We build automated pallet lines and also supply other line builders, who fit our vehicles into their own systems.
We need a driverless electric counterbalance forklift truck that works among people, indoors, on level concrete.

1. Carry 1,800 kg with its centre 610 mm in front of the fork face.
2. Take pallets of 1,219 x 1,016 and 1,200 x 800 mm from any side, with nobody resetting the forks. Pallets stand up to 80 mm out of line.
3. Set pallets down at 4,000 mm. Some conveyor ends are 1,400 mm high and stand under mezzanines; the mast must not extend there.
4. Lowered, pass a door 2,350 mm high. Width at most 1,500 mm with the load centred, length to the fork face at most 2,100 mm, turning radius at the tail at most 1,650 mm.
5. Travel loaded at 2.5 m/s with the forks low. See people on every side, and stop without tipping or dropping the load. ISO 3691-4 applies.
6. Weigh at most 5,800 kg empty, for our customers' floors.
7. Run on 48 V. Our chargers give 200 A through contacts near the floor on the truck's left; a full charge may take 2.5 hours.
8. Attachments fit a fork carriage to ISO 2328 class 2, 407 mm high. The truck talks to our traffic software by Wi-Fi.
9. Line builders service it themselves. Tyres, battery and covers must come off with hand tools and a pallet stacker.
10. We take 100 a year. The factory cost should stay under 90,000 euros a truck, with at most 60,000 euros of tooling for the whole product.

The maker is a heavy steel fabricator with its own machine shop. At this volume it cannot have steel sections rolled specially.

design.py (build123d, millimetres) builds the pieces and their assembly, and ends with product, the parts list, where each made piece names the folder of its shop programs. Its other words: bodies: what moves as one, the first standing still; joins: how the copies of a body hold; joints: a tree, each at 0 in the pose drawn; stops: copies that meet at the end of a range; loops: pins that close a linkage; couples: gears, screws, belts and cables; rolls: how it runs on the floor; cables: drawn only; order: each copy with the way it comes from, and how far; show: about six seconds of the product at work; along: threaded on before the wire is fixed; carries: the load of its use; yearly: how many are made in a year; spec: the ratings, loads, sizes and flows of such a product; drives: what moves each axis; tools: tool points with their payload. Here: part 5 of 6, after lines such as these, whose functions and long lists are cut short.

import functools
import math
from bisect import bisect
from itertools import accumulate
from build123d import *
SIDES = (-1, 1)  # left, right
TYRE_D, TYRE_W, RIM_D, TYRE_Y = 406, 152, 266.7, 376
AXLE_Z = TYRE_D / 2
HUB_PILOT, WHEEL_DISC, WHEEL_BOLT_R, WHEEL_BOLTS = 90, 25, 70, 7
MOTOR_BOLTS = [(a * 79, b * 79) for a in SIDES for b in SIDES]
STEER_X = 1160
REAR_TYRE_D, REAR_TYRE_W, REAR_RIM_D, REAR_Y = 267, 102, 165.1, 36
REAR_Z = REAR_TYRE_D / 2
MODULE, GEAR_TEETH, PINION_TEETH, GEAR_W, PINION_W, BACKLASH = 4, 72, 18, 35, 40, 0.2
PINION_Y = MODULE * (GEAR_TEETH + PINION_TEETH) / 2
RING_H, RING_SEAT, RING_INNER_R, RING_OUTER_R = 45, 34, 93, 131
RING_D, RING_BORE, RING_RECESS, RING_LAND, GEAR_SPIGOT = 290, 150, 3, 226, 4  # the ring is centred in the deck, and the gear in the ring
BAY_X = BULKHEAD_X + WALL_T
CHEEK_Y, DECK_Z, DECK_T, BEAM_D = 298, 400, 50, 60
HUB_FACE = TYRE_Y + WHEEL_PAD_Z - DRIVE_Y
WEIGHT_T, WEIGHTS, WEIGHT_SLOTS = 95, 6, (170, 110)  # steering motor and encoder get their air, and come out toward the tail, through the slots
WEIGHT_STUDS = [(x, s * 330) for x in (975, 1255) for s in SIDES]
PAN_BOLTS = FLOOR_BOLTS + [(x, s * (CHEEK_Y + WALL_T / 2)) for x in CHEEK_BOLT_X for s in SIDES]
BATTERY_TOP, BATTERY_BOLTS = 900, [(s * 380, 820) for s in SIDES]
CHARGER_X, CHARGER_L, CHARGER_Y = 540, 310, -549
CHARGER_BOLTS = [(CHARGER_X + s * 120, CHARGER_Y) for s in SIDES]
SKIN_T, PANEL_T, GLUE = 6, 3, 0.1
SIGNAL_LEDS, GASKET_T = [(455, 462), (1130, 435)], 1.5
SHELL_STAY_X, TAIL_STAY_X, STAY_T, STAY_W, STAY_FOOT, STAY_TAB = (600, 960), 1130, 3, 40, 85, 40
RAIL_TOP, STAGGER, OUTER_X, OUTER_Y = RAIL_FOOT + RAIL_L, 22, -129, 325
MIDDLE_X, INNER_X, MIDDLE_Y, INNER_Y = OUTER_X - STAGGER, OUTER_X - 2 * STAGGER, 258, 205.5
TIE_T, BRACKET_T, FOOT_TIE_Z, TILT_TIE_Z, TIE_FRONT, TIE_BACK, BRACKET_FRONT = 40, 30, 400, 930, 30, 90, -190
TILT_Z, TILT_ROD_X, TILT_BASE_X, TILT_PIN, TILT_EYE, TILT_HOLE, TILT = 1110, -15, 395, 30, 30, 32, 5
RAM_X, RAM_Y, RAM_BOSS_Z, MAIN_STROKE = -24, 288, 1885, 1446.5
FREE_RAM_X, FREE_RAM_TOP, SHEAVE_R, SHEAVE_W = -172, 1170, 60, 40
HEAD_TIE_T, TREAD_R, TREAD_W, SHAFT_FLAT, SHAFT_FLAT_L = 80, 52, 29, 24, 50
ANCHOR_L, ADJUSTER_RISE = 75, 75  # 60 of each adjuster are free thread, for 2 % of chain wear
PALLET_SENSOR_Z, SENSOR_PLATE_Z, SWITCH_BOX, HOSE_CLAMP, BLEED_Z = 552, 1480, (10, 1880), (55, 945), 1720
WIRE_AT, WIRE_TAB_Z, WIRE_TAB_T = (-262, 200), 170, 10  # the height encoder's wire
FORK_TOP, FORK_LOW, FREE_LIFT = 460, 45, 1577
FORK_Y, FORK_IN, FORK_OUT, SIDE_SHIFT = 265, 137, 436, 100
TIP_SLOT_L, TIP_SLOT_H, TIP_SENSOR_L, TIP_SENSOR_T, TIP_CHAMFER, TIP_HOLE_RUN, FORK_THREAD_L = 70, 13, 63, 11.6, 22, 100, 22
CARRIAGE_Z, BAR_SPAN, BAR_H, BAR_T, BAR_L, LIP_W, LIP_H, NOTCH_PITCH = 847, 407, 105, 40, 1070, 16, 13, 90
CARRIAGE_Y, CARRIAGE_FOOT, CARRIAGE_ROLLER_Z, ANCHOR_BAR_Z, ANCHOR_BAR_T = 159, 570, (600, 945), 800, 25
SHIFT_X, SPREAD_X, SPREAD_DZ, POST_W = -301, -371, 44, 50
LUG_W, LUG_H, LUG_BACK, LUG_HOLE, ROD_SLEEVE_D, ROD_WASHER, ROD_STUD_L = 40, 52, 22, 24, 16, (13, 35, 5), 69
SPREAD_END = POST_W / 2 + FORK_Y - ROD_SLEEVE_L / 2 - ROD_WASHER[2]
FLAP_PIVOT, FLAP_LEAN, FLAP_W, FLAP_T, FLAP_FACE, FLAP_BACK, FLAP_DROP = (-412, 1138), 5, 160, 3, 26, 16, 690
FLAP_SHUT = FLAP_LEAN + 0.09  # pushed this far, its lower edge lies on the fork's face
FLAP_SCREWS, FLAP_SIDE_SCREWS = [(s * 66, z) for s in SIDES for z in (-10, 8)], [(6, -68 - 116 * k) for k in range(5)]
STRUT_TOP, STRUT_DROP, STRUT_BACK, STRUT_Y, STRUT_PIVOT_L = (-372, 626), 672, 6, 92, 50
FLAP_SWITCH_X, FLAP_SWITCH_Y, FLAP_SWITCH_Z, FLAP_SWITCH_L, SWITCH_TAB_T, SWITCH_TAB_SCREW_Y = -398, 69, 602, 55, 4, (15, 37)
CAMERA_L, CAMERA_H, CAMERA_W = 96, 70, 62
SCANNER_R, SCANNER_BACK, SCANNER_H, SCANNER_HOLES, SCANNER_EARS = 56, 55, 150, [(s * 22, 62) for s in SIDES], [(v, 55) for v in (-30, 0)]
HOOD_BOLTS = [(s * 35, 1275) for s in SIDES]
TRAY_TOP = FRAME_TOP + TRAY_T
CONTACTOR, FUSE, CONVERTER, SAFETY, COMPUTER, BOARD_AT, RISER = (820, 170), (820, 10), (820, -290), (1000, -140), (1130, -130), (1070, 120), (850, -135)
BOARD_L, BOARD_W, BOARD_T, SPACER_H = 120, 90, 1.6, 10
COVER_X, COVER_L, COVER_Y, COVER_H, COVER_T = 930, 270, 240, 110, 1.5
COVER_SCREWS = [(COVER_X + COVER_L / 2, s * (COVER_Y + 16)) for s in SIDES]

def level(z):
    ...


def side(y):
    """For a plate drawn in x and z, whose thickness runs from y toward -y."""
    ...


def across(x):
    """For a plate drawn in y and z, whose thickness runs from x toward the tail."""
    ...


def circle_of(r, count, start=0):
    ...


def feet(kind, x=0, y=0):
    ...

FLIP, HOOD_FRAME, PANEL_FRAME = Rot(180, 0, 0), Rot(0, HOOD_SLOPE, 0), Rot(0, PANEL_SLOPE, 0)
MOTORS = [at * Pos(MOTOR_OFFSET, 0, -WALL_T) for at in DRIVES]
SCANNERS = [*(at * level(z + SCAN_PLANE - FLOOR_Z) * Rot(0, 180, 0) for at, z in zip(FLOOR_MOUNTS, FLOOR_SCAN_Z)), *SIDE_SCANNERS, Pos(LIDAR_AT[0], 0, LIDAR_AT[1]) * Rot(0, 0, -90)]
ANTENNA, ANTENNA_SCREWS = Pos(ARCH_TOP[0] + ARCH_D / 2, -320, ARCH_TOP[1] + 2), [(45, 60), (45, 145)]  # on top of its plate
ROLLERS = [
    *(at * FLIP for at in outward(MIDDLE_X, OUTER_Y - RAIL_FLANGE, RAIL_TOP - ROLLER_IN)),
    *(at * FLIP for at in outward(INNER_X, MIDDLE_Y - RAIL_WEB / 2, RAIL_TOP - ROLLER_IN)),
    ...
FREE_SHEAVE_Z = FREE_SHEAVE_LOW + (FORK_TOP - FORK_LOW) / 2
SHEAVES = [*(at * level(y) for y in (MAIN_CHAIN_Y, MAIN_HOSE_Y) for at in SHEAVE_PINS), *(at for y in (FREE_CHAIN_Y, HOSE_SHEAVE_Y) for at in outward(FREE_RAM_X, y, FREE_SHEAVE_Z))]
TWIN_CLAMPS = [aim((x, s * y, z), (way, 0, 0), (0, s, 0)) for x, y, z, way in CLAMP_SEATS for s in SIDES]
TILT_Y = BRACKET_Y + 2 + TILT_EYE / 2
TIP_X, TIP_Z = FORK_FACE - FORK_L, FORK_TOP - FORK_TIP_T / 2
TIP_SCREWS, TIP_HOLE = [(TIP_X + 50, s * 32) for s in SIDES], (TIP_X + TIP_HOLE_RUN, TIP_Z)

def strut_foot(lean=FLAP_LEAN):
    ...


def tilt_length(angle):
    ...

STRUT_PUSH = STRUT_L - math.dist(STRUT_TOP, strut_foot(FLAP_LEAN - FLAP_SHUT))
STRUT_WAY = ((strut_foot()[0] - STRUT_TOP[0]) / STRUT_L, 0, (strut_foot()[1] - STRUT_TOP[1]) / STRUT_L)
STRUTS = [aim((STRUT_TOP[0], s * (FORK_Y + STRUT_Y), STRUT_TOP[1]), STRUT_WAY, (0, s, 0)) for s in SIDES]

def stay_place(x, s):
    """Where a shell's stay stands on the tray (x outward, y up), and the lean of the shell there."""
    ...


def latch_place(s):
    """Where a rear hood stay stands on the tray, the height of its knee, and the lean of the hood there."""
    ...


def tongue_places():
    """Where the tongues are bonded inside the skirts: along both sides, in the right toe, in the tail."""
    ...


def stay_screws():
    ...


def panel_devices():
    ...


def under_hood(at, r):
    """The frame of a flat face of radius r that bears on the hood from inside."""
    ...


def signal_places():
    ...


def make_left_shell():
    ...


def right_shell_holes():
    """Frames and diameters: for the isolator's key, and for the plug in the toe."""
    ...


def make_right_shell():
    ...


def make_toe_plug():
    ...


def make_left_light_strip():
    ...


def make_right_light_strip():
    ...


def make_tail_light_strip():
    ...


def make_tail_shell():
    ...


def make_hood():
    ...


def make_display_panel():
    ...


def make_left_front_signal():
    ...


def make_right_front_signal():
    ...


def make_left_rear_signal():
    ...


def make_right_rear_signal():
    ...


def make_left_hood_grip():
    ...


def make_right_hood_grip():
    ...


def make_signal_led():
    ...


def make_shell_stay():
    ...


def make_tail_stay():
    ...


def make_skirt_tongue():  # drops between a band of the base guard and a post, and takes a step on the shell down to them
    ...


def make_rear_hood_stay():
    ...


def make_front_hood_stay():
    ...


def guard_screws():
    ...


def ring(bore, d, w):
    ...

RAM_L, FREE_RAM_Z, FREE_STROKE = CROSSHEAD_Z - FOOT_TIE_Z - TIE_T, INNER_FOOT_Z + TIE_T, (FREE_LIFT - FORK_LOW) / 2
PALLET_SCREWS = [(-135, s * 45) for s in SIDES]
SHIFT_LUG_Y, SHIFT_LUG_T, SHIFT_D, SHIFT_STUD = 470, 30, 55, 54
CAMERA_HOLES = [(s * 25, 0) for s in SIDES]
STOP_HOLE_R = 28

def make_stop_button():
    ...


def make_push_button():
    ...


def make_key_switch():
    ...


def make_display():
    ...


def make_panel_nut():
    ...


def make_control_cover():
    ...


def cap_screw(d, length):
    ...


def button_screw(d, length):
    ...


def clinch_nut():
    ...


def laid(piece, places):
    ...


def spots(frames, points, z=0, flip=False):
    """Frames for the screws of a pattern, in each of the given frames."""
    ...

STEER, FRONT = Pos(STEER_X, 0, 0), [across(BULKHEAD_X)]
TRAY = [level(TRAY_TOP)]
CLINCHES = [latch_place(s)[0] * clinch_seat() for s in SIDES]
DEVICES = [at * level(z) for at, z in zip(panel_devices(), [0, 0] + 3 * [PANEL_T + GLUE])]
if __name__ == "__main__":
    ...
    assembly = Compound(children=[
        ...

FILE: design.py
        *laid(cap_screw(3, 6), spots(TRAY, feet("board", *BOARD_AT), SPACER_H + BOARD_T)),  # Board screw
        Pos(COVER_X, 0, TRAY_TOP) * make_control_cover(),  # Control cover-1
        *laid(button_screw(6, 10), spots(TRAY, COVER_SCREWS, COVER_T)),  # Control cover screw
        # Shell
        make_left_shell(),  # Left shell-1
        make_right_shell(),  # Right shell-1
        right_shell_holes()[1][0] * make_toe_plug(),  # Toe plug-1
        make_tail_shell(),  # Tail shell-1
        *laid(make_shell_stay(), [stay_place(x, s)[0] for x in SHELL_STAY_X for s in SIDES]),  # Shell stay
        *laid(make_tail_stay(), [stay_place(TAIL_STAY_X, s)[0] for s in SIDES]),  # Tail stay
        *laid(make_skirt_tongue(), tongue_places()),  # Skirt tongue
        *laid(make_rear_hood_stay(), [latch_place(s)[0] for s in SIDES]),  # Rear hood stay
        *laid(cap_screw(8, 12), stay_screws()),  # Stay screw
        HOOD_FRAME * make_hood(),  # Hood-1
        side(0) * make_front_hood_stay(),  # Front hood stay-1
        *laid(cap_screw(8, 20), spots(FRONT, HOOD_BOLTS, -STAY_T, True)),  # Hood stay screw
        *laid(clinch_nut(), CLINCHES),  # Clinch nut
        *laid(ring(7, 20, GASKET_T), [at * level(-STAY_T - GASKET_T) for at in CLINCHES]),  # Hood buffer
        *laid(button_screw(6, 16), [at * level(-STAY_T - GASKET_T - SKIN_T - GLUE) * FLIP for at in CLINCHES]),  # Hood screw
        *laid(make_signal_led(), signal_places()),  # Signal LED
        make_left_light_strip(),  # Left light strip-1
        make_right_light_strip(),  # Right light strip-1
        make_tail_light_strip(),  # Tail light strip-1
        PANEL_FRAME * make_display_panel(),  # Display panel-1
        make_left_front_signal(),  # Left front signal-1
        make_right_front_signal(),  # Right front signal-1
        make_left_rear_signal(),  # Left rear signal-1
        make_right_rear_signal(),  # Right rear signal-1
        make_left_hood_grip(),  # Left hood grip-1
        make_right_hood_grip(),  # Right hood grip-1
        *laid(ring(22.5, 30, GASKET_T), [at * level(-0.4) for at in DEVICES]),  # Panel gasket
        *laid(make_stop_button(), [at * level(GASKET_T - 0.4) for at in DEVICES[:2]]),  # Hood stop button
        DEVICES[2] * level(GASKET_T - 0.4) * make_key_switch(),  # Key switch-1
        DEVICES[3] * level(GASKET_T - 0.4) * make_push_button(),  # Push button-1
        DEVICES[4] * level(GASKET_T - 0.4) * make_display(),  # Display-1
        *laid(make_panel_nut(), [under_hood(at, 27 / math.sqrt(3)) for at in panel_devices()]),  # Panel nut
    ])


# ---------------------------------------------------------------- the product

UP, DOWN, FORE, AFT = [0, 0, 1], [0, 0, -1], [-1, 0, 0], [1, 0, 0]
LEFT, RIGHT = [0, -1, 0], [0, 1, 0]
HANDS = ((1, "left", -1), (2, "right", 1))
BLACK, BLUE, GREY = "#18181a paint", "#1648b4 paint", "#3c3d42 paint"


def made(material, finish, *names, **more):
    return {name: {"folder": name.lower().replace(" ", "_"), "material": material, "finish": finish, **more} for name in names}


def unit(name, finish, grams, threads=(), material="steel"):
    return {"bought": name, "finish": finish, "material": material, "grams": grams, "threads": list(threads)}


def thread(d, z0, z1, points=((0, 0),), at=Location(), male=False, pitch=None):
    coarse = {3: 0.5, 5: 0.8, 6: 1, 8: 1.25, 10: 1.5, 12: 1.75, 14: 2, 16: 2, 20: 2.5}
    end = lambda x, y, z: [round(v, 3) for v in (at * Pos(x, y, z)).position]
    return [{"male": male, "d": d, "pitch": pitch or coarse[d], "from": end(x, y, z0), "to": end(x, y, z1)} for x, y in points]


def n(name, first=1, last=None):
    return [f"{name}-{k}" for k in range(first, (last or first) + 1)]


def half(name, k, count):
    """The copies on the left (k = 1) or on the right (k = 2), count to a side."""
    return n(name, (k - 1) * count + 1, k * count)


def put(copies, way, travel=60):
    return {"put": copies, "from": list(way), "travel": travel}


def each_side(*names, count=1, travel=60, inward=False):
    """Steps that put each side's copies on from that side."""
    return [put([c for name in names for c in half(name, k, count)], [0, -s if inward else s, 0], travel) for k, _, s in HANDS]


def along(copies, frames, travel=40, sign=1):
    """Steps that put each copy on along the z of its frame."""
    return [put([c], [round(sign * v, 5) for v in Plane(at).z_dir], travel) for c, at in zip(copies, frames)]


def group(name, *steps):
    return {"group": name, "steps": list(steps)}


def joined(kind, *pairs):
    return [[a, b, kind] for first, second in pairs for a in first for b in second]


def paired(kind, first, second):
    return [[a, b, kind] for a, b in zip(first, second)]


GEARBOX = "wheel gearbox, helical and planetary, 24:1, with taper roller hub bearings and lip seal"
TRACTION = "AC traction motor 48 V 4.8 kW with 24 V spring brake 50 N m, two-channel safety encoder and temperature sensor"
STEERING = "AC steering motor 48 V 1 kW with planetary gear 60:1, encoder and 24 V brake"
SCANNER = "safety laser scanner 24 V 7 W, 275 degrees, M12 plugs"
STOP = "emergency stop station, 2 NC contacts, M12 plug"
PUMP = "hydraulic pump unit: AC motor 48 V 10 kW with gear pump 11 cm3, 19 MPa"
CONNECTOR = "keyed rectangular connector, 25 poles, 50 V 10 A, with locking lever"
CYLINDERS = {
    "Tilt": ("hydraulic cylinder 70/32 x 158, double-acting, with spherical eyes and load-holding valve", 5200, 2700),
    "Lift": ("hydraulic cylinder 45 x 1447, single-acting, with burst valve", 11500, 19500),
    "Free lift": ("hydraulic cylinder 65 x 766, single-acting, with burst valve and position sensor", 20000, 27000),
    "Shift": ("hydraulic cylinder 45/25 x 200, double-acting, with position sensor", 2600, 2100),
    "Spread": ("hydraulic cylinder 28/16 x 299, double-acting, with position sensor", 1200, 850),
    "Strut": ("gas spring 15/6, 60 N", 70, 25),
}
CYLINDER_THREADS = {
    "Lift barrel": thread(8, OUTER_Y - RAM_Y, 26, [(0, RAM_BOSS_Z - FOOT_TIE_Z - TIE_T)], across(0)) + thread(8, 30, 25, [(0, BLEED_Z - FOOT_TIE_Z - TIE_T)], across(0)),
    "Lift rod": thread(16, RAM_L, RAM_L - 32),
    "Free lift barrel": thread(16, 0, 32),
    "Free lift rod": thread(16, 0, -32, at=level(FREE_SHEAVE_Z - SHAFT_FLAT - FREE_RAM_Z)),
    "Shift rod": thread(16, SHIFT_LUG_Y - CARRIAGE_Y, SHIFT_LUG_Y - CARRIAGE_Y + SHIFT_STUD, male=True),
    "Spread barrel": thread(24, 0, 30, male=True, pitch=3),
    "Spread rod": thread(12, SPREAD_END, SPREAD_END + ROD_STUD_L, male=True),
}
# Screws are of class 8.8 or better, and go into tapped holes with thread-locking adhesive.
# The gearbox screws are of class 12.9, tightened to 300 N m; each gearbox lies on a face of its cheek that is masked from paint.
STANDARD = {
    "ROD M20x640": ["Counterweight stud"], "ISO7089 M20": ["Counterweight washer"], "ISO7040 M20": ["Counterweight nut"], "ISO7040 M16": ["Anchor nut", "Shift rod nut"],
    "ISO7040 M6": ["Strut foot nut"], "ISO4032 M16": ["Adjuster nut"], "ISO4762 M6x12": ["Gear guard screw"], "ISO7380 M5x16": ["Camera screw", "Stop box screw"],
    "ISO4017 M6x16": ["Yoke bolt"], "ISO4017 M10x20": ["End washer bolt", "Door bolt"], "ISO4017 M12x25": ["Pan bolt"], "ISO4017 M12x30": ["Arch bolt"], "ISO4017 M12x35": ["Pump bolt"],
    "ISO4017 M12x50": ["Battery bolt", "Nose bolt"], "ISO4017 M14x45": ["Wheel bolt"], "ISO4017 M16x35": ["Backrest bolt"], "ISO4017 M16x65": ["Crosshead bolt", "Free lift foot bolt"],
    "ISO4017 M16x140": ["Sheave shaft bolt"], "ISO4762 M3x6": ["Board screw"], "ISO4762 M5x10": ["Tilt sensor screw"], "ISO4762 M6x10": ["Floor bracket screw"],
    "ISO4762 M6x16": ["Tray unit screw"], "ISO4762 M6x25": ["Steering encoder screw"], "ISO4762 M8x12": ["Stay screw"],
    "ISO4762 M8x20": ["Tank screw", "Hood stay screw"], "ISO4762 M8x50": ["Hose clamp screw"], "ISO4762 M10x25": ["Tray screw", "Shift barrel screw", "Height encoder screw"],
    "ISO4762 M10x30": ["Gearmotor screw"], "ISO4762 M10x35": ["Motor screw", "Valve block screw"], "ISO4762 M10x55": ["Slewing ring screw"],
    "ISO4762 M12x70": ["Support cap screw"], "ISO4762 M12x90": ["Turntable screw"], "ISO4762 M16x50": ["Gearbox screw"], "ISO7380 M5x8": ["Lamp screw", "Flap screw"],
    "ISO7380 M5x10": ["Yoke screw"], "ISO7380 M5x12": ["Pallet sensor screw", "Scanner screw"], "ISO7380 M6x10": ["Control cover screw"],
    "ISO7380 M6x16": ["Light bar screw", "Switch box screw", "Hood screw"], "ISO7380 M8x16": ["Camera bracket screw"], "ISO7380 M8x20": ["Guard screw", "Charge plate screw"],
    "ISO7380 M8x40": ["Lift barrel screw"], "ISO10642 M5x16": ["Fork tip screw"], "ISO7040 M12": ["Rod nut"], "ISO4017 M6x40": ["Twin clamp bolt"],
    "ROD M10x260": ["Tension stud"], "ISO7040 M10": ["Tension nut"], "ISO4032 M10": ["Tension lock nut"],
    "ISO4762 M10x100": ["Carriage stop screw"], "ISO7380 M6x12": ["Antenna screw"], "ISO4026 M8x20": ["Sheave pin screw"],
    "ISO4762 M6x14": ["Junction box screw", "Trunk tee screw", "Switch tab screw"], "ISO4762 M8x75": ["Selector screw"], "CLINCH M6": ["Clinch nut", "Yoke nut"], "MAGNET 30x5": ["Pendant magnet"],
}
PIECES = {
    **made("structural steel S355", BLACK, "Floor plate", "Bulkhead", "Side plate", "Rear wall", "Drive cheek", "Axle beam", "Tilt lug", "Tilt stub", "Turntable",
           "Wheel carrier",
           "Roller stub", "Mast head tube", "Tilt bracket", "Tilt tie",
           "Mast foot tie", "Mast support", "Support cap", "Middle tie", "Middle head tie", "Sheave lug", "Lift crosshead", "Inner foot plate", "Ram cradle", "Inner tie",
           "Inner head tie", "Carriage plate", "Guide bar", "Anchor bar", "Shift lug", "Centre post", "Shift hook", "Tension bar",
           "Guard arm", "Left nose pan", "Right nose pan", "Left nose beam", "Right nose beam", "Left front band", "Right front band", "Carriage stop", "Sheave keeper",
           "Door frame", "Guard pan", "Left nose band", "Right nose band", "Side band", "Tail band", "Skirt tongue"),
    **made("structural steel S355", BLACK, "Steering deck", threads=thread(20, DECK_T, 0, WEIGHT_STUDS)),
    **made("structural steel S355", GREY, "Upper fork bar", "Lower fork bar"),
    **made("structural steel S690QL", BLACK, "Left outer rail", "Right outer rail", "Left middle rail", "Right middle rail", "Left inner rail", "Right inner rail"),
    **made("structural steel S355", "#2c2c2f paint", "Mast head plate"),
    **made("mild steel S235", BLACK, "Counterweight", "Battery door", "Guard post", "Front guard post", "Skirt post", "Toe post", "Scanner guard", "Toe rest", "Wire tab", "Antenna plate",
           "Floor scanner bracket", "Pallet sensor bracket", "Tilt sensor plate", "Backrest frame", "Backrest bar", "Backrest slat", "Backrest plate", "Camera bracket", "Left load flap",
           "Right load flap", "Switch tab", "Tyre bar", "Mast clamp post", "Carriage clamp post",
           "Arch tube", "Arch gusset", "Arch cover", "Lidar bracket", "Scanner hanger", "Scanner shelf", "Stop box tab", "Scanner yoke", "Scanner visor", "Front hood stay"),
    **made("mild steel S235", "zinc steel", "End washer", "Shell stay", "Tail stay", "Rear hood stay", "Control cover", "Gear guard"),
    **made("steel C45", "blackened steel", "Steering gear", "Steering pinion", "Rear hub", "Sheave", "Hose sheave", "Sheave shaft", "Sheave pin", "Sheave spacer", "Sheave collar",
           "Axle collar", "Bearing sleeve", "Rod sleeve"),
    **made("alloy steel 42CrMo4", "blackened steel", "Rear axle"),
    **made("alloy steel 42CrMo4", "#1440c8 paint", "Fork", "Upper fork hook", "Lower fork hook", "Fork lug"),
    **made("ductile iron", BLACK, "Drive wheel"),
    **made("phosphor bronze", "bronze", "Slide shoe"),
    **made("aluminium 6061-T6", "aluminium", "Electrics tray"),
    **made("ABS", BLUE, "Left shell", "Right shell", "Tail shell"),
    **made("ABS", "#3a3c46 plastic", "Hood"),
    **made("ABS", "#24252b plastic", "Display panel"),
    **made("PC", "#bfe6ff plastic", "Left light strip", "Right light strip", "Tail light strip"),
    **made("resin", "#c8ccd4 plastic", "Left front signal", "Right front signal", "Left rear signal", "Right rear signal"),
    **made("resin", "#24252b plastic", "Left hood grip", "Right hood grip"),
    **made("FR4", "green", "Lamp board"),
    **{name: {"bought": size} for size, names in STANDARD.items() for name in names},
    **{f"{kind} {part}": unit(name, finish, grams, CYLINDER_THREADS.get(f"{kind} {part}", ()))
       for kind, (name, *masses) in CYLINDERS.items() for part, finish, grams in zip(("barrel", "rod"), (BLACK, "chrome"), masses)},
    "Gearbox housing": unit(GEARBOX, BLACK, 32000),
    "Gearbox hub": unit(GEARBOX, "steel", 26000, thread(14, HUB_FACE, HUB_FACE - 24, circle_of(WHEEL_BOLT_R, WHEEL_BOLTS))),
    "Gearbox pinion": unit(GEARBOX, "steel", 1800),
    "Traction stator": unit(TRACTION, BLACK, 24000),
    "Traction rotor": unit(TRACTION, "steel", 11000),
    "Traction brake": unit(TRACTION, "zinc steel", 6000),
    "Traction encoder": unit(TRACTION, "black plastic", 200),
    "Drive tyre": unit("press-on polyurethane tyre 16 x 6 x 10.5 on its steel band", "#39412a plastic", 18000, material="polyurethane"),
    "Rear tyre": unit("press-on polyurethane tyre 10.5 x 4 x 6.5 on its steel band", "#39412a plastic", 6000, material="polyurethane"),
    "Slewing outer ring": unit("sealed four-point slewing bearing 150 x 290 x 50", "steel", 8200),
    "Slewing inner ring": unit("sealed four-point slewing bearing 150 x 290 x 50", "steel", 8400, thread(12, -RING_H - 5, -20, circle_of(RING_INNER_R, 6, 30))),
    "Wheel bearing inner": unit("ball bearing 6209-2RS C3", "steel", 160),
    "Wheel bearing outer": unit("ball bearing 6209-2RS C3", "steel", 260),
    "Axle nut": unit("self-locking bearing nut KM8, M40 x 1.5", "steel", 85, thread(40, 0, 9, pitch=1.5)),
    "Hub cap": unit("steel hub cap 85", "zinc steel", 90),
    "Steering gearmotor": unit(STEERING, "#b4321e paint", 17000),
    "Gearmotor shaft": unit(STEERING, "steel", 1100, thread(10, 0.5, 26)),
    "Steering encoder": unit("two-channel multiturn absolute encoder 24 V, CAN, on a bearing flange", "aluminium", 1900),
    "Encoder shaft": unit("two-channel multiturn absolute encoder 24 V, CAN, on a bearing flange", "steel", 1100, thread(10, 0.5, 26)),
    "Half shell": unit("self-lubricating flanged half shell bearing 60 x 66 x 30, graphite-plugged", "bronze", 110, material="bronze"),
    "Mast roller": unit("sealed mast roller bearing 35 x 89.4 x 33", "steel", 1200),
    "Roller shim": unit("shim ring DIN 988 35 x 45 x 1", "steel", 5),
    "Sheave shim": unit("shim ring DIN 988 35 x 45, from a set of 0.3, 0.5 and 1", "steel", 5),
    "Sheave bearing": unit("double-row ball bearing 3207-2RS, 30 kN static", "steel", 440),
    "Bore circlip": unit("circlip DIN 472 72 x 2.5", "blackened steel", 18, material="spring steel") | {"flexible": True},
    "Shaft circlip": unit("circlip DIN 471 35 x 1.5", "blackened steel", 4, material="spring steel") | {"flexible": True},
    "Chain anchor": unit("leaf chain anchor bolt M16 for BL634, with pin", "blackened steel", 230, thread(16, -15, -ANCHOR_L, male=True)),
    "Chain adjuster": unit("leaf chain anchor bolt M16 x 150 for BL634, with two-channel load-measuring pin, 24 V, CANopen Safety", "blackened steel", 400,
                           thread(16, 0, -ANCHOR_L - ADJUSTER_RISE, male=True)),
    "Bleed screw": unit("bleed screw M8", "zinc steel", 22, thread(8, 0, -4.5, male=True)),
    "Grease nipple": unit("grease nipple DIN 71412 A M6", "zinc steel", 3, thread(6, 0, -5.5, male=True)),
    "Wire eye": unit("eye bolt M6 x 10", "zinc steel", 18, thread(6, 0, -WIRE_TAB_T, male=True)),
    "Toe plug": unit("blanking plug for a 10 hole", "black plastic", 2, material="PA6"),
    "Light bar": unit("LED light bar 24 V 15 W, 1356 long", BLACK, 2200, material="aluminium"),
    "Light bar lens": unit("LED light bar 24 V 15 W, 1356 long", "#e8eaee plastic", 150, material="PC"),
    "Pallet sensor": unit("3D pallet sensor 24 V 8 W, Ethernet", "#1f9be0 paint", 900, thread(5, 76, 64, PALLET_SCREWS), "aluminium"),
    "Pallet sensor plug": unit("3D pallet sensor 24 V 8 W, Ethernet", "#e8c21a plastic", 10, material="PA6"),
    "Tilt sensor": unit("two-channel inclination sensor 24 V, CANopen Safety", "black plastic", 120, material="PA6"),
    "Mast switch box": unit("mast service switch box 24 V, two buttons", "black plastic", 220, material="PA6"),
    "Hose clamp": unit("hose and tube clamp block", "aluminium", 180, material="aluminium"),
    "Twin clamp": unit("twin hose clamp for two 10 lines, ribbed polypropylene, with cover plate", "black plastic", 45, material="PP"),
    "Lift hose clamp": unit("twin hose clamp for a 16 and a 10 line, ribbed polypropylene, with cover plate", "black plastic", 50, material="PP"),
    "Trunk tee": unit("IP67 T-coupler for a hybrid trunk (Ethernet, CAN, 24 V 8 A), with an A-coded M12 branch for CAN and 24 V", "black plastic", 110, material="PA6"),
    "Rod washer": unit("hardened heavy washer DIN 6340 M12, 13 x 35 x 5", "blackened steel", 32),
    "Lead potting": unit("two-part polyurethane potting compound, 60 Shore D, poured", "#2a2a2c plastic", 160, material="polyurethane"),
    "Height encoder": unit("two-channel draw-wire encoder 5 m, 24 V, CANopen Safety", BLACK, 1400, material="aluminium"),
    "Camera": unit("3D camera 24 V 10 W, Ethernet", "#2c2c2f paint", 800, thread(5, 0, 12, CAMERA_HOLES) + thread(5, CAMERA_W, CAMERA_W - 12, CAMERA_HOLES), "aluminium"),
    "Fork tip sensor": unit("fork tip distance sensor 24 V, with a pigtail and M8 plug", "black plastic", 120,
                            thread(5, TIP_SLOT_H / 2, TIP_SLOT_H / 2 - TIP_SENSOR_T, [(x - TIP_X, y) for x, y in TIP_SCREWS]), "aluminium"),
    "Flap switch": unit("photoelectric switch M12 x 1, 24 V, with background suppression, set to 65", "brass", 30, thread(12, 0, FLAP_SWITCH_L, male=True, pitch=1), "brass"),
    "Switch nut": unit("lock nut M12 x 1", "brass", 4, thread(12, 0, 4, pitch=1), "brass"),
    "Flap pivot": unit("shoulder screw ISO 7379 12 x 20, M10", "zinc steel", 40, thread(10, 0, -16, male=True)),
    "Strut top pivot": unit("shoulder screw ISO 7379 12 x 50, M10", "zinc steel", 65, thread(10, 0, -16, male=True)),
    "Strut foot pivot": unit("shoulder screw ISO 7379 8 x 16, M6", "zinc steel", 14, thread(6, 0, -11, male=True)),
    "Scanner base": unit(SCANNER, "#f0b400 paint", 350, material="aluminium"),
    "Scanner head": unit(SCANNER, "black plastic", 850, thread(5, 0, -10, SCANNER_HOLES, side(-SCANNER_BACK))
                         + [t for s in SIDES for t in thread(5, s * SCANNER_R, s * (SCANNER_R - 10), SCANNER_EARS, across(0))], "aluminium"),
    "Warning lamp": unit("LED warning spot lamp 24 V 12 W", BLACK, 550, material="aluminium"),
    "Lamp lens": unit("LED warning spot lamp 24 V 12 W", "#d8d8d4 plastic", 30, material="PC"),
    "Stop box": unit(STOP, "black plastic", 90, thread(5, 0, 12, circle_of(STOP_HOLE_R, 4, 45)), "PC"),
    "Stop box lid": unit(STOP, "#f2c200 plastic", 50, material="PC"),
    "Box stop button": unit(STOP, "#d8283c plastic", 50, material="PC"),
    "Hood stop button": unit("emergency stop button 22 mm, 2 NC contacts", "#d8283c plastic", 60, thread(22, 0, -22, male=True, pitch=1.5), "PC"),
    "Push button": unit("push button 22 mm, 24 V", "steel", 35, thread(22, 0, -22, male=True, pitch=1.5), "PC"),
    "Key switch": unit("key switch 22 mm, 48 V", "steel", 45, thread(22, 0, -22, male=True, pitch=1.5), "PC"),
    "Display": unit("LCD panel 10 inch, 24 V 8 W, CAN, on a 22 mm mount", "black plastic", 900, thread(22, 0, -25, male=True, pitch=1.5), "PC"),
    "Panel nut": unit("panel nut M22 x 1.5", "black plastic", 3, thread(22, 0, 6, pitch=1.5), "PA6"),
    "Charge plate": unit("charging contact plate 48 V 200 A", "#9a9ea0 paint", 3500, thread(8, 0, 20, [(x - CHARGER_X, 0) for x, _ in CHARGER_BOLTS]), "aluminium"),
    "Pump motor": unit(PUMP, BLACK, 62000),
    "Gear pump": unit(PUMP, "aluminium", 4500, material="aluminium"),
    "Oil tank": unit("hydraulic tank 15 L with return filter and breather", GREY, 8000),
    "Valve block": unit("valve block, proportional sections 24 V 3 A for lift, tilt and attachment, each with its own CAN driver, with poppet valves and 19 MPa relief", BLACK, 19000),
    "Selector valve": unit("solenoid selector valve 24 V, three circuits, with CAN driver", "blackened steel", 1600),
    "Battery": unit("lithium-ion battery 48 V 400 Ah with BMS, CAN, protection, thermistors, fork pockets and 640 A plug with pilot contacts", "#2e3238 paint", 400000, thread(12, 0, 25, BATTERY_BOLTS, across(BAY_X))),
    "Pendant": unit("control pendant 24 V with emergency stop", "black plastic", 700, material="ABS"),
    "Junction box": unit("M12 distribution box 24 V 8 A, eight ports and a trunk", "black plastic", 180, material="PA6"),
    "Network box": unit("IP67 Ethernet switch and CAN I/O box 24 V 8 A: two X-coded PoE ports, six A-coded ports for CAN and I/O, hybrid trunk in and out (Ethernet, CAN, 24 V)",
                        "black plastic", 340, material="PA6"),
    "Hood socket": unit(CONNECTOR, "aluminium", 190, material="aluminium"),
    "Hood plug": unit(CONNECTOR, "aluminium", 130, material="aluminium"),
    "Isolator": unit("battery isolator switch 80 V 600 A, with key", "black plastic", 950, material="PA6"),
    "Isolator key": unit("battery isolator switch 80 V 600 A, with key", "#d8283c plastic", 30, material="PA6"),
    "Cable tie mount": unit("self-adhesive cable tie mount 19 x 19", "white plastic", 1, material="PA6"),
    "Antenna": unit("Wi-Fi antenna 2.4 and 5 GHz, IP67, 45 high, with coaxial socket", "black plastic", 250, thread(6, 0, 10, ANTENNA_SCREWS), "PA6"),
    "Signal LED": unit("LED indicator 10 mm, amber, 24 V 1 W", "#f0a020 plastic", 3, material="PC"),
    "Panel gasket": unit("rubber sealing washer 22.5 x 30 x 1.5", "black rubber", 0.6, material="rubber EPDM"),
    "Hood buffer": unit("rubber washer 7 x 20 x 1.5", "black rubber", 0.5, material="rubber EPDM"),
    "Inverter": unit("AC motor inverter 48 V 350 A, CAN, with its own fuse, safe torque off and brake output", "#2e3238 plastic", 2200, material="aluminium"),
    "Contactor": unit("contactor 48 V 600 A, 24 V coil, with precharge", "black plastic", 900, material="PA6"),

    "Main fuse": unit("fuse 80 V 500 A in its holder", "white plastic", 200, material="PA6"),
    "Control fuse": unit("fuse 80 V 20 A in its holder", "white plastic", 150, material="PA6"),
    "Tray grommet": unit("rubber grommet for a 70 hole in 10 plate", "black rubber", 25, material="rubber EPDM"),
    "Window edging": unit("self-adhesive rubber strip 30 x 2", "black rubber", 35, material="rubber EPDM"),
    "Converter": unit("isolated DC-DC converter 48 to 24 V 600 W, with remote on-off", "aluminium", 1300, material="aluminium"),
    "Safety controller": unit("safety controller 24 V 10 W, two channels, with speed monitoring (safe stop 1, safely limited speed)", "#f0b400 plastic", 600, material="PC"),
    "Navigation computer": unit("fanless navigation computer 24 V 35 W with Wi-Fi, CAN and Ethernet switch", "#55585e paint", 1800, material="aluminium"),
    "Board spacer": unit("hexagon spacer M3 x 10, male-female", "brass", 2, thread(3, 0, -6, male=True) + thread(3, SPACER_H, SPACER_H - 7), "brass"),
}

OUTER_RAILS, MIDDLE_RAILS, INNER_RAILS = ([f"{hand} {stage} rail-1" for hand in ("Left", "Right")] for stage in ("outer", "middle", "inner"))
FORK_BARS, SIDE_PLATES, CARRIAGE_PLATES = ["Upper fork bar-1", "Lower fork bar-1"], ["Side plate-1", "Door frame-1"], n("Carriage plate", 1, 2)
BANDS = ["Tail band-1", *n("Side band", 1, 2)]
SHEAVE_COPIES = [*n("Sheave", 1, 2), *n("Hose sheave", 1, 2), *n("Sheave", 3, 4), *n("Hose sheave", 3, 4)]
CLAMP_COPIES = ["Lift hose clamp-1", "Twin clamp-1", "Lift hose clamp-2", *n("Twin clamp", 2, 6)]
FLAP_COPIES, FLAP_SCREW_COUNT = ["Left load flap-1", "Right load flap-1"], len(FLAP_SCREWS + FLAP_SIDE_SCREWS)
STRIPS = ["Left light strip-1", "Right light strip-1", "Tail light strip-1"]
SIGNALS = ["Left front signal-1", "Right front signal-1", "Left rear signal-1", "Right rear signal-1"]
GRIPS = ["Left hood grip-1", "Right hood grip-1"]


def both(*names):
    return [c for name in names for c in n(name, 1, 2)]


def of_side(k, *names):
    return [f"{name}-{k}" for name in names]


def rollers(*numbers):
    return [f"{name}-{k}" for name in ("Roller stub", "Roller shim", "Mast roller") for k in numbers]


def sheaves(first, last):
    return [*SHEAVE_COPIES[first - 1:last], *n("Sheave bearing", first, last), *n("Bore circlip", first, last)]


def anchors(k):
    """Each chain has an adjuster at one end (the odd seats) and a plain anchor at the other."""
    return [c for name in (("Chain anchor",), ("Chain adjuster", "Adjuster nut"))[k % 2] for c in half(name, (k + 1) // 2, 2)] + half("Anchor nut", k, 2)


def clamps(first, last):
    return [*CLAMP_COPIES[first - 1:last], *n("Twin clamp bolt", first, last)]


def nose(k, *names):
    return [f"{HANDS[k - 1][1].title()} {name}-1" for name in names]


BODIES = {
    "chassis": ["Floor plate-1"],
    "steering": ["Slewing inner ring-1", "Steering gear-1", "Turntable-1", "Wheel carrier-1", "Rear axle-1", *n("Turntable screw", 1, 6), *n("Wheel bearing inner", 1, 4), *both("Axle nut", "Axle collar", "Bearing sleeve")],
    "steering pinion": ["Gearmotor shaft-1", *of_side(1, "Steering pinion", "End washer", "End washer bolt")],
    "encoder pinion": ["Encoder shaft-1", *of_side(2, "Steering pinion", "End washer", "End washer bolt")],
    "outer mast": [*OUTER_RAILS, *both("Mast head plate", "Tilt bracket", "Mast support", "Support cap", "Lift barrel", "Lift barrel screw", "Light bar", "Light bar lens",
                                       "Pallet sensor bracket", "Pallet sensor", "Pallet sensor plug", "Tilt sensor screw", "Bleed screw"),
                   *of_side(1, "Mast head tube", "Tilt tie", "Mast foot tie", "Tilt sensor plate", "Tilt sensor", "Mast switch box", "Switch box screw", "Hose clamp", "Hose clamp screw", "Wire tab", "Wire eye"),
                   *n("Half shell", 1, 4), *n("Support cap screw", 1, 4), *n("Tilt stub", 3, 4), *n("End washer", 5, 6), *n("End washer bolt", 5, 6), *n("Light bar screw", 1, 8),
                   *n("Pallet sensor screw", 1, 4), *rollers(1, 2), *anchors(1), "Network box-1", *half("Junction box screw", 3, 2),
                   "Tyre bar-1", *both("Mast clamp post"), *clamps(1, 2)],
    "middle stage": [*MIDDLE_RAILS, *both("Middle tie", "Sheave pin", "Lift rod"), "Middle head tie-1", "Lift crosshead-1", *n("Crosshead bolt", 1, 6), *rollers(3, 4, 5, 6),
                     *n("Sheave lug", 1, 4), *n("Sheave pin screw", 1, 4), *n("Sheave collar", 1, 6), *n("Sheave shim", 1, 10), *sheaves(1, 4), *both("Shaft circlip")],
    "inner stage": [*INNER_RAILS, *of_side(1, "Inner foot plate", "Ram cradle", "Inner tie", "Inner head tie", "Free lift barrel", "Free lift foot bolt"), *rollers(7, 8), *anchors(2), *anchors(3),
                    *both("Carriage stop", "Tension stud", "Tension nut", "Tension lock nut", "Trunk tee screw"), *n("Carriage stop screw", 1, 4), "Tension bar-1", "Trunk tee-1", *clamps(3, 6)],
    "free lift ram": [*of_side(1, "Free lift rod", "Sheave shaft", "Sheave keeper", "Sheave shaft bolt"), *sheaves(5, 8), *both("Sheave spacer"), *n("Shaft circlip", 3, 4)],
    "carriage": [*both("Carriage plate", "Guide bar", "Shift barrel screw", "Selector screw", "Height encoder screw"), "Anchor bar-1", "Shift barrel-1", "Height encoder-1", "Selector valve-1",
                 *rollers(9, 10, 11, 12), *anchors(4), *both("Carriage clamp post"), *clamps(7, 8)],
    "shift frame": [*FORK_BARS, *of_side(1, "Shift lug", "Centre post", "Shift rod", "Shift rod nut", "Backrest frame", "Backrest bar", "Backrest plate"),
                    *both("Spread barrel", "Camera bracket", "Camera"), *n("Camera bracket screw", 1, 6), *n("Cable tie mount", 1, 6), "Network box-2", *half("Junction box screw", 4, 2),
                    *(c for name in ("Shift hook", "Slide shoe", "Grease nipple", "Backrest slat", "Backrest bolt", "Camera screw") for c in n(name, 1, 4))],
}
JOINTS = [
    {"name": "steer", "type": "hinge", "on": "chassis", "moves": "steering", "at": [STEER_X, 0, DECK_Z], "axis": UP, "range": [-90, 90]},
    {"name": "steering pinion", "type": "hinge", "on": "chassis", "moves": "steering pinion", "at": [STEER_X, -PINION_Y, DECK_Z], "axis": UP},
    {"name": "encoder pinion", "type": "hinge", "on": "chassis", "moves": "encoder pinion", "at": [STEER_X, PINION_Y, DECK_Z], "axis": UP},
    {"name": "tilt", "type": "hinge", "on": "chassis", "moves": "outer mast", "at": [0, 0, AXLE_Z], "axis": RIGHT, "range": [-TILT, TILT]},
    {"name": "main lift", "type": "slide", "on": "outer mast", "moves": "middle stage", "at": [MIDDLE_X, 0, RAIL_TOP], "axis": UP, "range": [0, MAIN_STROKE]},
    {"name": "inner lift", "type": "slide", "on": "middle stage", "moves": "inner stage", "at": [INNER_X, 0, RAIL_TOP], "axis": UP, "range": [0, MAIN_STROKE]},
    {"name": "free lift", "type": "slide", "on": "inner stage", "moves": "carriage", "at": [INNER_X, 0, CARRIAGE_Z], "axis": UP, "range": [FORK_LOW - FORK_TOP, FREE_LIFT - FORK_TOP]},
    {"name": "free lift ram", "type": "slide", "on": "inner stage", "moves": "free lift ram", "at": [FREE_RAM_X, 0, FREE_RAM_TOP], "axis": UP,
     "range": [(FORK_LOW - FORK_TOP) / 2, (FREE_LIFT - FORK_TOP) / 2]},
    {"name": "side shift", "type": "slide", "on": "carriage", "moves": "shift frame", "at": [SHIFT_X, 0, CARRIAGE_Z], "axis": RIGHT, "range": [-SIDE_SHIFT, SIDE_SHIFT]},
]
COUPLES = [
    {"follows": "steering pinion", "drive": "steer", "ratio": -GEAR_TEETH / PINION_TEETH, "between": ["Steering pinion-1", "Steering gear-1"]},
    {"follows": "encoder pinion", "drive": "steer", "ratio": -GEAR_TEETH / PINION_TEETH, "between": ["Steering pinion-2", "Steering gear-1"]},
    {"follows": "inner lift", "drive": "main lift", "ratio": 1, "cable": True},
    {"follows": "free lift ram", "drive": "free lift", "ratio": 0.5, "cable": True},
]
# Forces at 16 MPa, and at the relief valve's 19 MPa; the chains halve the free lift ram's force.
# Tilt and main lift have two cylinders each, of which one is named; a cylinder's brake is its load-holding or poppet valve
DRIVES_LIST = [
    {"joint": "steer", "by": ["Steering gearmotor-1", "Gearmotor shaft-1"], "rated": 700, "peak": 1400, "speed": 45, "brake": True},
    {"joint": "tilt", "by": ["Tilt barrel-1", "Tilt rod-1"], "rated": 88000, "peak": 104000, "speed": 2, "brake": True},
    {"joint": "main lift", "by": ["Lift barrel-1", "Lift rod-1"], "rated": 50800, "peak": 60400, "speed": 150, "brake": True},
    {"joint": "free lift", "by": ["Free lift barrel-1", "Free lift rod-1"], "rated": 26500, "peak": 31500, "speed": 300, "brake": True},
    {"joint": "side shift", "by": ["Shift barrel-1", "Shift rod-1"], "rated": 17500, "peak": 20800, "speed": 80, "brake": True},
]
LOOPS, STOPS_LIST = [], []
for k, hand, s in HANDS:
    BODIES |= {
        f"{hand} wheel": of_side(k, "Gearbox hub", "Drive wheel", "Drive tyre") + half("Wheel bolt", k, WHEEL_BOLTS),
        f"{hand} rotor": of_side(k, "Traction rotor", "Gearbox pinion"),
        f"{hand} rear wheel": of_side(k, "Rear hub", "Rear tyre", "Hub cap") + half("Wheel bearing outer", k, 2),
        f"{hand} tilt barrel": of_side(k, "Tilt barrel"),
        f"{hand} tilt rod": of_side(k, "Tilt rod"),
        f"{hand} fork": of_side(k, "Fork", "Upper fork hook", "Lower fork hook", "Fork lug", "Spread rod", "Rod sleeve", "Rod nut", "Lead potting",
                                "Fork tip sensor", "Switch tab", "Flap switch", "Strut top pivot")
        + [c for name in ("Rod washer", "Switch tab screw", "Switch nut", "Fork tip screw", "Flap pivot") for c in half(name, k, 2)],
        f"{hand} flap": [FLAP_COPIES[k - 1], *of_side(k, "Strut foot pivot", "Strut foot nut"), *half("Flap screw", k, FLAP_SCREW_COUNT)],
        f"{hand} strut barrel": of_side(k, "Strut barrel"),
        f"{hand} strut rod": of_side(k, "Strut rod"),
    }
    JOINTS += [
        {"name": f"{hand} wheel", "type": "hinge", "on": "chassis", "moves": f"{hand} wheel", "at": [0, s * TYRE_Y, AXLE_Z], "axis": RIGHT},
        {"name": f"{hand} rotor", "type": "hinge", "on": "chassis", "moves": f"{hand} rotor", "at": list(MOTORS[k - 1].position), "axis": RIGHT},
        {"name": f"{hand} rear wheel", "type": "hinge", "on": "steering", "moves": f"{hand} rear wheel", "at": [STEER_X, s * REAR_Y, REAR_Z], "axis": RIGHT},
        {"name": f"{hand} tilt barrel", "type": "hinge", "on": "chassis", "moves": f"{hand} tilt barrel", "at": [TILT_BASE_X, s * TILT_Y, TILT_Z], "axis": RIGHT, "range": [-0.6, 0.05]},
        {"name": f"{hand} tilt rod", "type": "slide", "on": f"{hand} tilt barrel", "moves": f"{hand} tilt rod", "at": [TILT_BASE_X, s * TILT_Y, TILT_Z], "axis": FORE,
         "range": [tilt_length(TILT) - tilt_length(0), tilt_length(-TILT) - tilt_length(0)]},
        {"name": f"{hand} fork", "type": "slide", "on": "shift frame", "moves": f"{hand} fork", "at": [SPREAD_X, s * FORK_Y, CARRIAGE_Z], "axis": [0, s, 0], "range": [FORK_IN - FORK_Y, FORK_OUT - FORK_Y]},
        {"name": f"{hand} flap", "type": "hinge", "on": f"{hand} fork", "moves": f"{hand} flap", "at": [FLAP_PIVOT[0], s * FORK_Y, FLAP_PIVOT[1]], "axis": LEFT, "range": [0, FLAP_SHUT],
         "holds_by": "load"},
        {"name": f"{hand} strut barrel", "type": "hinge", "on": f"{hand} fork", "moves": f"{hand} strut barrel", "at": list(STRUTS[k - 1].position), "axis": LEFT, "range": [0, 25]},
        {"name": f"{hand} strut rod", "type": "slide", "on": f"{hand} strut barrel", "moves": f"{hand} strut rod", "at": list(STRUTS[k - 1].position), "axis": list(STRUT_WAY),
         "range": [-STRUT_PUSH, 0]},
    ]
    COUPLES += [{"follows": f"{hand} rotor", "drive": f"{hand} wheel", "ratio": -24, "between": of_side(k, "Gearbox pinion", "Gearbox hub"), "unit": True}]
    LOOPS += [{"between": [f"{hand} tilt rod", "outer mast"], "at": [TILT_ROD_X, s * TILT_Y, TILT_Z], "axis": RIGHT},
              {"between": [f"{hand} strut rod", f"{hand} flap"], "at": [strut_foot()[0], s * (FORK_Y + STRUT_Y), strut_foot()[1]], "axis": RIGHT}]
    DRIVES_LIST += [{"joint": f"{hand} wheel", "by": of_side(k, "Traction stator", "Traction rotor"), "rated": 430, "peak": 1300, "speed": 847, "brake": True},
                    {"joint": f"{hand} fork", "by": of_side(k, "Spread barrel", "Spread rod"), "rated": 6600, "peak": 7800, "speed": 80, "brake": True}]
    STOPS_LIST += [{"joint": f"{hand} fork", "at": y - FORK_Y, "between": of_side(k, "Spread rod", "Spread barrel")} for y in (FORK_IN, FORK_OUT)]
    STOPS_LIST += [{"joint": f"{hand} flap", "at": at, "between": copies} for at, copies in ((0, of_side(k, "Strut rod", "Strut barrel")), (FLAP_SHUT, [FLAP_COPIES[k - 1], f"Fork-{k}"]))]
STOPS_LIST += [{"joint": "main lift", "at": at, "between": ["Lift rod-1", "Lift barrel-1"]} for at in (0, MAIN_STROKE)]
STOPS_LIST += [{"joint": "free lift", "at": z - FORK_TOP, "between": ["Free lift rod-1", "Free lift barrel-1"]} for z in (FORK_LOW, FREE_LIFT)]
STOPS_LIST += [{"joint": "side shift", "at": s * SIDE_SHIFT, "between": ["Shift rod-1", "Shift barrel-1"]} for s in SIDES]

JOINS = [
    # MAG welds; the seams under the battery door and in front of the centre post are chamfered and dressed flush.
    # The mast's rails are welded preheated and with little heat, so that their tracks keep their strength
    *joined("weld", (["Floor plate-1"], ["Bulkhead-1", "Rear wall-1", *SIDE_PLATES]), (["Bulkhead-1"], SIDE_PLATES + both("Drive cheek", "Tilt lug", "Guard arm")),
            (["Steering deck-1"], ["Rear wall-1", *SIDE_PLATES]), (["Axle beam-1"], both("Drive cheek")), (["Guard pan-1"], BANDS + n("Skirt post", 1, 5)), (["Turntable-1"], ["Wheel carrier-1"]),
            (["Scanner guard-1"], both("Toe rest")), (["Left nose pan-1"], ["Front guard post-1"]), (["Left nose beam-1"], ["Guard post-1"]), (["Right nose beam-1"], ["Toe post-1"]),
            *((nose(k, "nose pan", "nose beam"), nose(k, "nose band", "front band")) for k, _, _ in HANDS), *((nose(k, "nose pan"), nose(k, "nose beam")) for k, _, _ in HANDS),
            (["Wire tab-1", "Tyre bar-1"], OUTER_RAILS[1:]), (["Anchor bar-1"], both("Carriage clamp post")), (["Tilt sensor plate-1"], OUTER_RAILS[:1]),
            (["Mast foot tie-1"], OUTER_RAILS + both("Mast support")), (["Mast head tube-1"], both("Mast head plate")), (["Tilt tie-1"], both("Tilt bracket", "Mast clamp post")),
            (MIDDLE_RAILS, [*both("Middle tie"), "Middle head tie-1"]), (["Middle head tie-1"], n("Sheave lug", 1, 4)), (INNER_RAILS, ["Inner foot plate-1", "Inner tie-1", "Inner head tie-1"]),
            (["Inner foot plate-1"], ["Ram cradle-1"]), (CARRIAGE_PLATES, [*both("Guide bar"), "Anchor bar-1"]), (FORK_BARS, ["Shift lug-1", "Centre post-1"]),
            (FORK_BARS[:1], n("Shift hook", 1, 2)), (FORK_BARS[1:], n("Shift hook", 3, 4)), (["Backrest frame-1", "Backrest bar-1"], [*n("Backrest slat", 1, 4), "Backrest plate-1"]),
            (["Backrest frame-1"], ["Backrest bar-1"]), (["Arch tube-1"], ["Arch cover-1", "Lidar bracket-1", "Antenna plate-1", *both("Arch gusset", "Scanner hanger", "Stop box tab")])),
    *paired("weld", n("Tilt stub", 1, 4), both("Tilt lug", "Tilt bracket")),
    *paired("weld", OUTER_RAILS * 4, both("Mast head plate", "Tilt bracket", "Mast support", "Pallet sensor bracket")),
    *paired("weld", n("Roller stub", 1, 12), OUTER_RAILS + MIDDLE_RAILS * 2 + INNER_RAILS + CARRIAGE_PLATES * 2),
    *paired("weld", both("Scanner shelf", "Guard arm"), both("Scanner hanger", "Drive cheek")),
    # The forks are welded preheated, with a filler that hardens with them
    *paired("weld", both("Upper fork hook", "Lower fork hook", "Fork lug"), both("Fork") * 3),
    # Presses. As sold, a tyre's steel band is 0.4 under its wheel and a hub cap 0.3 over its bore; they are drawn nearly as fitted
    *paired("press", n("Mast roller", 1, 12), n("Roller stub", 1, 12)),
    *paired("press", n("Sheave bearing", 1, 8), SHEAVE_COPIES),
    *paired("press", n("Sheave bearing", 5, 8), ["Sheave shaft-1"] * 4),
    *paired("press", both("Drive tyre", "Rear tyre", "Hub cap"), both("Drive wheel", "Rear hub", "Rear hub")),
    *paired("press", both("Clinch nut") + n("Yoke nut", 1, 4), both("Rear hood stay") + ["Scanner yoke-1"] * 2 + ["Scanner yoke-2"] * 2),
    *paired("press", n("Wheel bearing outer", 1, 4), ["Rear hub-1"] * 2 + ["Rear hub-2"] * 2),
    *joined("press", (["Rear axle-1"], ["Wheel carrier-1"])),
    # Adhesives
    *joined("glue", (["Hood-1"], [*STRIPS, *SIGNALS, *GRIPS, "Display panel-1", "Front hood stay-1"]), (["Right shell-1"], ["Toe plug-1"]), (["Tail shell-1"], both("Tail stay"))),
    *paired("glue", n("Shell stay", 1, 4), ["Left shell-1", "Right shell-1"] * 2),
    *paired("glue", n("Skirt tongue", 1, 6), ["Left shell-1", "Right shell-1"] * 2 + ["Right shell-1", "Tail shell-1"]),
    *joined("glue", (["Hood-1"], n("Signal LED", 1, 4) + n("Cable tie mount", 7, 11)), (["Backrest frame-1"], n("Cable tie mount", 1, 6))),
    *paired("glue", both("Light bar lens") + n("Lamp lens", 1, 3), both("Light bar") + n("Warning lamp", 1, 3)),
    *joined("glue", (["Pendant-1"], both("Pendant magnet")), (["Bulkhead-1"], ["Window edging-1"])),
    *paired("glue", both("Lead potting"), both("Fork")),
    *joined("magnet", (both("Pendant magnet"), ["Bulkhead-1"])),
]


def scanner_steps(k):
    """Scanner k and the two screws in its back."""
    back = Plane(SCANNERS[k - 1]).y_dir
    return [put(of_side(k, "Scanner base", "Scanner head"), back, 120), put(half("Scanner screw", k, 2), -back, 20)]


def pressed(name, *numbers):
    return [step for k in numbers for step in along([f"{name}-{k}"], [ROLLERS[k - 1]], 40)]


def stub_steps(*numbers):
    return pressed("Roller stub", *numbers)


def roller_steps(*numbers):
    return pressed("Roller shim", *numbers) + pressed("Mast roller", *numbers)


def sheave_group(k, *more):
    return group(f"sheave {k}", {"put": [SHEAVE_COPIES[k - 1]]}, *along(of_side(k, "Sheave bearing", "Bore circlip"), [SHEAVES[k - 1]] * 2, 40, -1), *more)


def adjuster_steps(*numbers):
    return [step for k in numbers for step in (group(f"adjuster {k}", {"put": [f"Chain adjuster-{k}"]}, put([f"Adjuster nut-{k}"], DOWN, 90)), put([f"@adjuster {k}"], UP, 80))]


def clamp_steps(first, last):
    return [step for k in range(first, last + 1) for step in along(clamps(k, k), [TWIN_CLAMPS[k - 1]] * 2, 45)]


def floor_scanner_steps(k):
    return [group(f"floor scanner {k}", {"put": [f"Floor scanner bracket-{k}"]}, *scanner_steps(k)), put([f"@floor scanner {k}"], UP, 250), put(half("Floor bracket screw", k, 2), UP)]


def nose_steps(k):
    return [{"put": nose(k, "nose pan")}, put(nose(k, "nose beam"), UP), put(nose(k, "nose band", "front band"), UP)]


ORDER = [
    # Chassis
    {"put": ["Floor plate-1"]}, put(["Bulkhead-1"], FORE), put(["Rear wall-1"], UP), put(["Side plate-1"], LEFT), put(["Door frame-1"], RIGHT), put(["Steering deck-1"], AFT, 460), put(both("Drive cheek"), FORE),
    put(["Axle beam-1"], LEFT, 700), put(both("Tilt lug"), FORE), *each_side("Tilt stub"), *each_side("Guard arm", travel=200),
    # Steering
    {"put": ["Slewing outer ring-1", "Slewing inner ring-1"], "path": [[0, 0, -RING_RECESS - 2], [350, 0, 0]]}, put(n("Slewing ring screw", 1, 8), DOWN),
    put(["Steering gearmotor-1", "Gearmotor shaft-1"], UP, 750), put(n("Gearmotor screw", 1, 4), UP), put(["Steering encoder-1", "Encoder shaft-1"], UP, 750), put(both("Steering encoder screw"), UP),
    group("carrier", {"put": ["Turntable-1"]}, put(["Wheel carrier-1"], DOWN), put(["Rear axle-1"], LEFT, 200), put(["Steering gear-1"], UP)),
    {"put": ["@carrier"], "path": [[0, 0, -GEAR_SPIGOT - 2], [400, 0, 0]]}, put(n("Turntable screw", 1, 6), DOWN, 95), put(both("Steering pinion"), DOWN), put(both("End washer"), DOWN), put(both("End washer bolt"), DOWN),
    *(step for k, hand, s in HANDS for step in (
        group(f"{hand} rear wheel", {"put": [f"Rear hub-{k}"]}, put([f"Rear tyre-{k}"], [0, s, 0], 110),
              put(of_side(2 * k - 1, "Wheel bearing inner", "Wheel bearing outer"), [0, -s, 0]), put([f"Bearing sleeve-{k}"], [0, s, 0], 90),
              put(of_side(2 * k, "Wheel bearing inner", "Wheel bearing outer"), [0, s, 0])),
        put([f"Axle collar-{k}"], [0, s, 0], 120), put([f"@{hand} rear wheel"], [0, s, 0], 500), put([f"Axle nut-{k}"], [0, s, 0]), put([f"Hub cap-{k}"], [0, s, 0]),
        {"put": [f"Gear guard-{k}"], "path": [[0, s * 150, 0], [0, 0, -110], [0, s * 300, 0]]}, put(half("Gear guard screw", k, 2), DOWN, 20))),
    # Traction
    *(step for k, hand, s in HANDS for step in (
        {"put": of_side(k, "Traction stator", "Traction rotor", "Traction brake", "Traction encoder"), "path": [[0, -s * 45, 0], [0, 0, 1200]]},
        *({"put": [c], "path": [[0, -s * 45, 0], list(Plane(MOTORS[k - 1]).y_dir * 2 * y)]} for c, (x, y) in zip(half("Motor screw", k, 4), MOTOR_BOLTS)),
        put(of_side(k, "Gearbox housing", "Gearbox hub", "Gearbox pinion"), [0, s, 0], 250), put(half("Gearbox screw", k, 6), [0, s, 0], 80),
        group(f"{hand} wheel", {"put": [f"Drive wheel-{k}"]}, put([f"Drive tyre-{k}"], [0, -s, 0], 160)), put([f"@{hand} wheel"], [0, s, 0], 200), put(half("Wheel bolt", k, WHEEL_BOLTS), [0, s, 0]))),
    # Counterweight, hydraulics
    *(put([c], UP, 900) for c in n("Counterweight", 1, WEIGHTS)), put(n("Counterweight stud", 1, 4), UP, 670), put(n("Counterweight washer", 1, 4), UP), put(n("Counterweight nut", 1, 4), UP),
    put(["Valve block-1"], FORE, 700), put(both("Valve block screw"), FORE),
    put(["Pump motor-1", "Gear pump-1"], FORE, 700), put(n("Pump bolt", 1, 4), FORE), put(["Oil tank-1"], FORE, 700), put(n("Tank screw", 1, 4), FORE),
    group("pendant", {"put": ["Pendant-1"]}, put(both("Pendant magnet"), AFT, 10)), put(["@pendant"], FORE, 700),
    # Electrics
    put(["Window edging-1"], AFT), group("tray", {"put": ["Electrics tray-1"]}, put(["Tray grommet-1"], UP, 20)), put(["@tray"], UP, 300), put(n("Tray screw", 1, 6), UP),
    put([*n("Inverter", 1, 4), *both("Contactor"), *of_side(1, "Main fuse", "Control fuse", "Converter", "Safety controller", "Navigation computer")], UP, 300), put(["Isolator-1", "Isolator key-1"], UP, 300),
    put(n("Tray unit screw", 1, 24), UP), put(n("Board spacer", 1, 4), UP), put(["Lamp board-1"], UP), put(n("Board screw", 1, 4), UP), put(["Control cover-1"], UP, 300), put(both("Control cover screw"), UP),
    put([*both("Junction box"), "Hood socket-1"], UP), put(n("Junction box screw", 1, 4) + n("Junction box screw", 9, 10), UP),
    # Base guard
    group("base guard", {"put": ["Guard pan-1"]}, put(BANDS, UP), put(n("Skirt post", 1, 5), UP), *floor_scanner_steps(2), *floor_scanner_steps(3),
          put(["Charge plate-1"], UP, 120), put(both("Charge plate screw"), DOWN)),
    put(["@base guard"], DOWN, 320), put(n("Pan bolt", 1, len(PAN_BOLTS)), DOWN),
    group("left nose", *nose_steps(1), put(["Front guard post-1", "Guard post-1"], UP), *floor_scanner_steps(1),
          group("scanner guard", {"put": ["Scanner guard-1"]}, put(both("Toe rest"), RIGHT)), put(["@scanner guard"], [-0.6, -0.8, 0], 150), *along(n("Guard screw", 1, 6), guard_screws())),
    group("right nose", *nose_steps(2), put(["Toe post-1"], UP)), put(["@left nose"], LEFT, 400), put(["@right nose"], RIGHT, 400), put(n("Nose bolt", 1, 6), UP),
    # Mast
    group("middle stage", {"put": ["Middle head tie-1"]}, put(MIDDLE_RAILS, FORE), put(both("Middle tie"), AFT), put(n("Sheave lug", 1, 4), DOWN), *stub_steps(3, 4, 5, 6),
          *roller_steps(3, 4, 5, 6)),
    group("inner stage", {"put": ["Inner foot plate-1"]}, put(INNER_RAILS, FORE, 150), put(["Inner tie-1", "Inner head tie-1"], AFT, 100), put(["Ram cradle-1"], UP), *stub_steps(7, 8),
          *roller_steps(7, 8), put(["Free lift barrel-1", "Free lift rod-1"], UP, 2000), put(["Free lift foot bolt-1"], DOWN, 70),
          put(both("Chain anchor"), UP, 80), *adjuster_steps(3, 4), put(n("Anchor nut", 3, 6), DOWN),
          put(["Trunk tee-1"], UP), put(both("Trunk tee screw"), UP), put(both("Tension stud"), UP), put(both("Tension lock nut"), UP, 80),
          group("tension bar", {"put": ["Tension bar-1"]}, *clamp_steps(3, 6)), put(["@tension bar"], UP, 80), put(both("Tension nut"), UP)),
    group("carriage", {"put": ["Anchor bar-1"]}, *each_side("Carriage plate"), put(both("Guide bar"), FORE), put(both("Carriage clamp post"), UP),
          *stub_steps(9, 10, 11, 12), *roller_steps(9, 10, 11, 12), *clamp_steps(7, 8),
          put(n("Chain anchor", 3, 4), UP, 80), put(n("Anchor nut", 7, 8), DOWN), put(["Shift barrel-1", "Shift rod-1"], LEFT, 550), put(both("Shift barrel screw"), LEFT),
          put(["Selector valve-1"], DOWN, 250), put(both("Selector screw"), DOWN, 250), put(["Height encoder-1"], RIGHT, 250), put(both("Height encoder screw"), RIGHT, 90)),
    group("free lift sheaves", {"put": ["Sheave shaft-1"]},
          *(step for k in (5, 6, 7, 8) for step in (sheave_group(k), *along([f"@sheave {k}", f"Sheave spacer-{k - 4}" if k < 7 else f"Shaft circlip-{k - 4}"], [SHEAVES[k - 1]] * 2, 90)))),
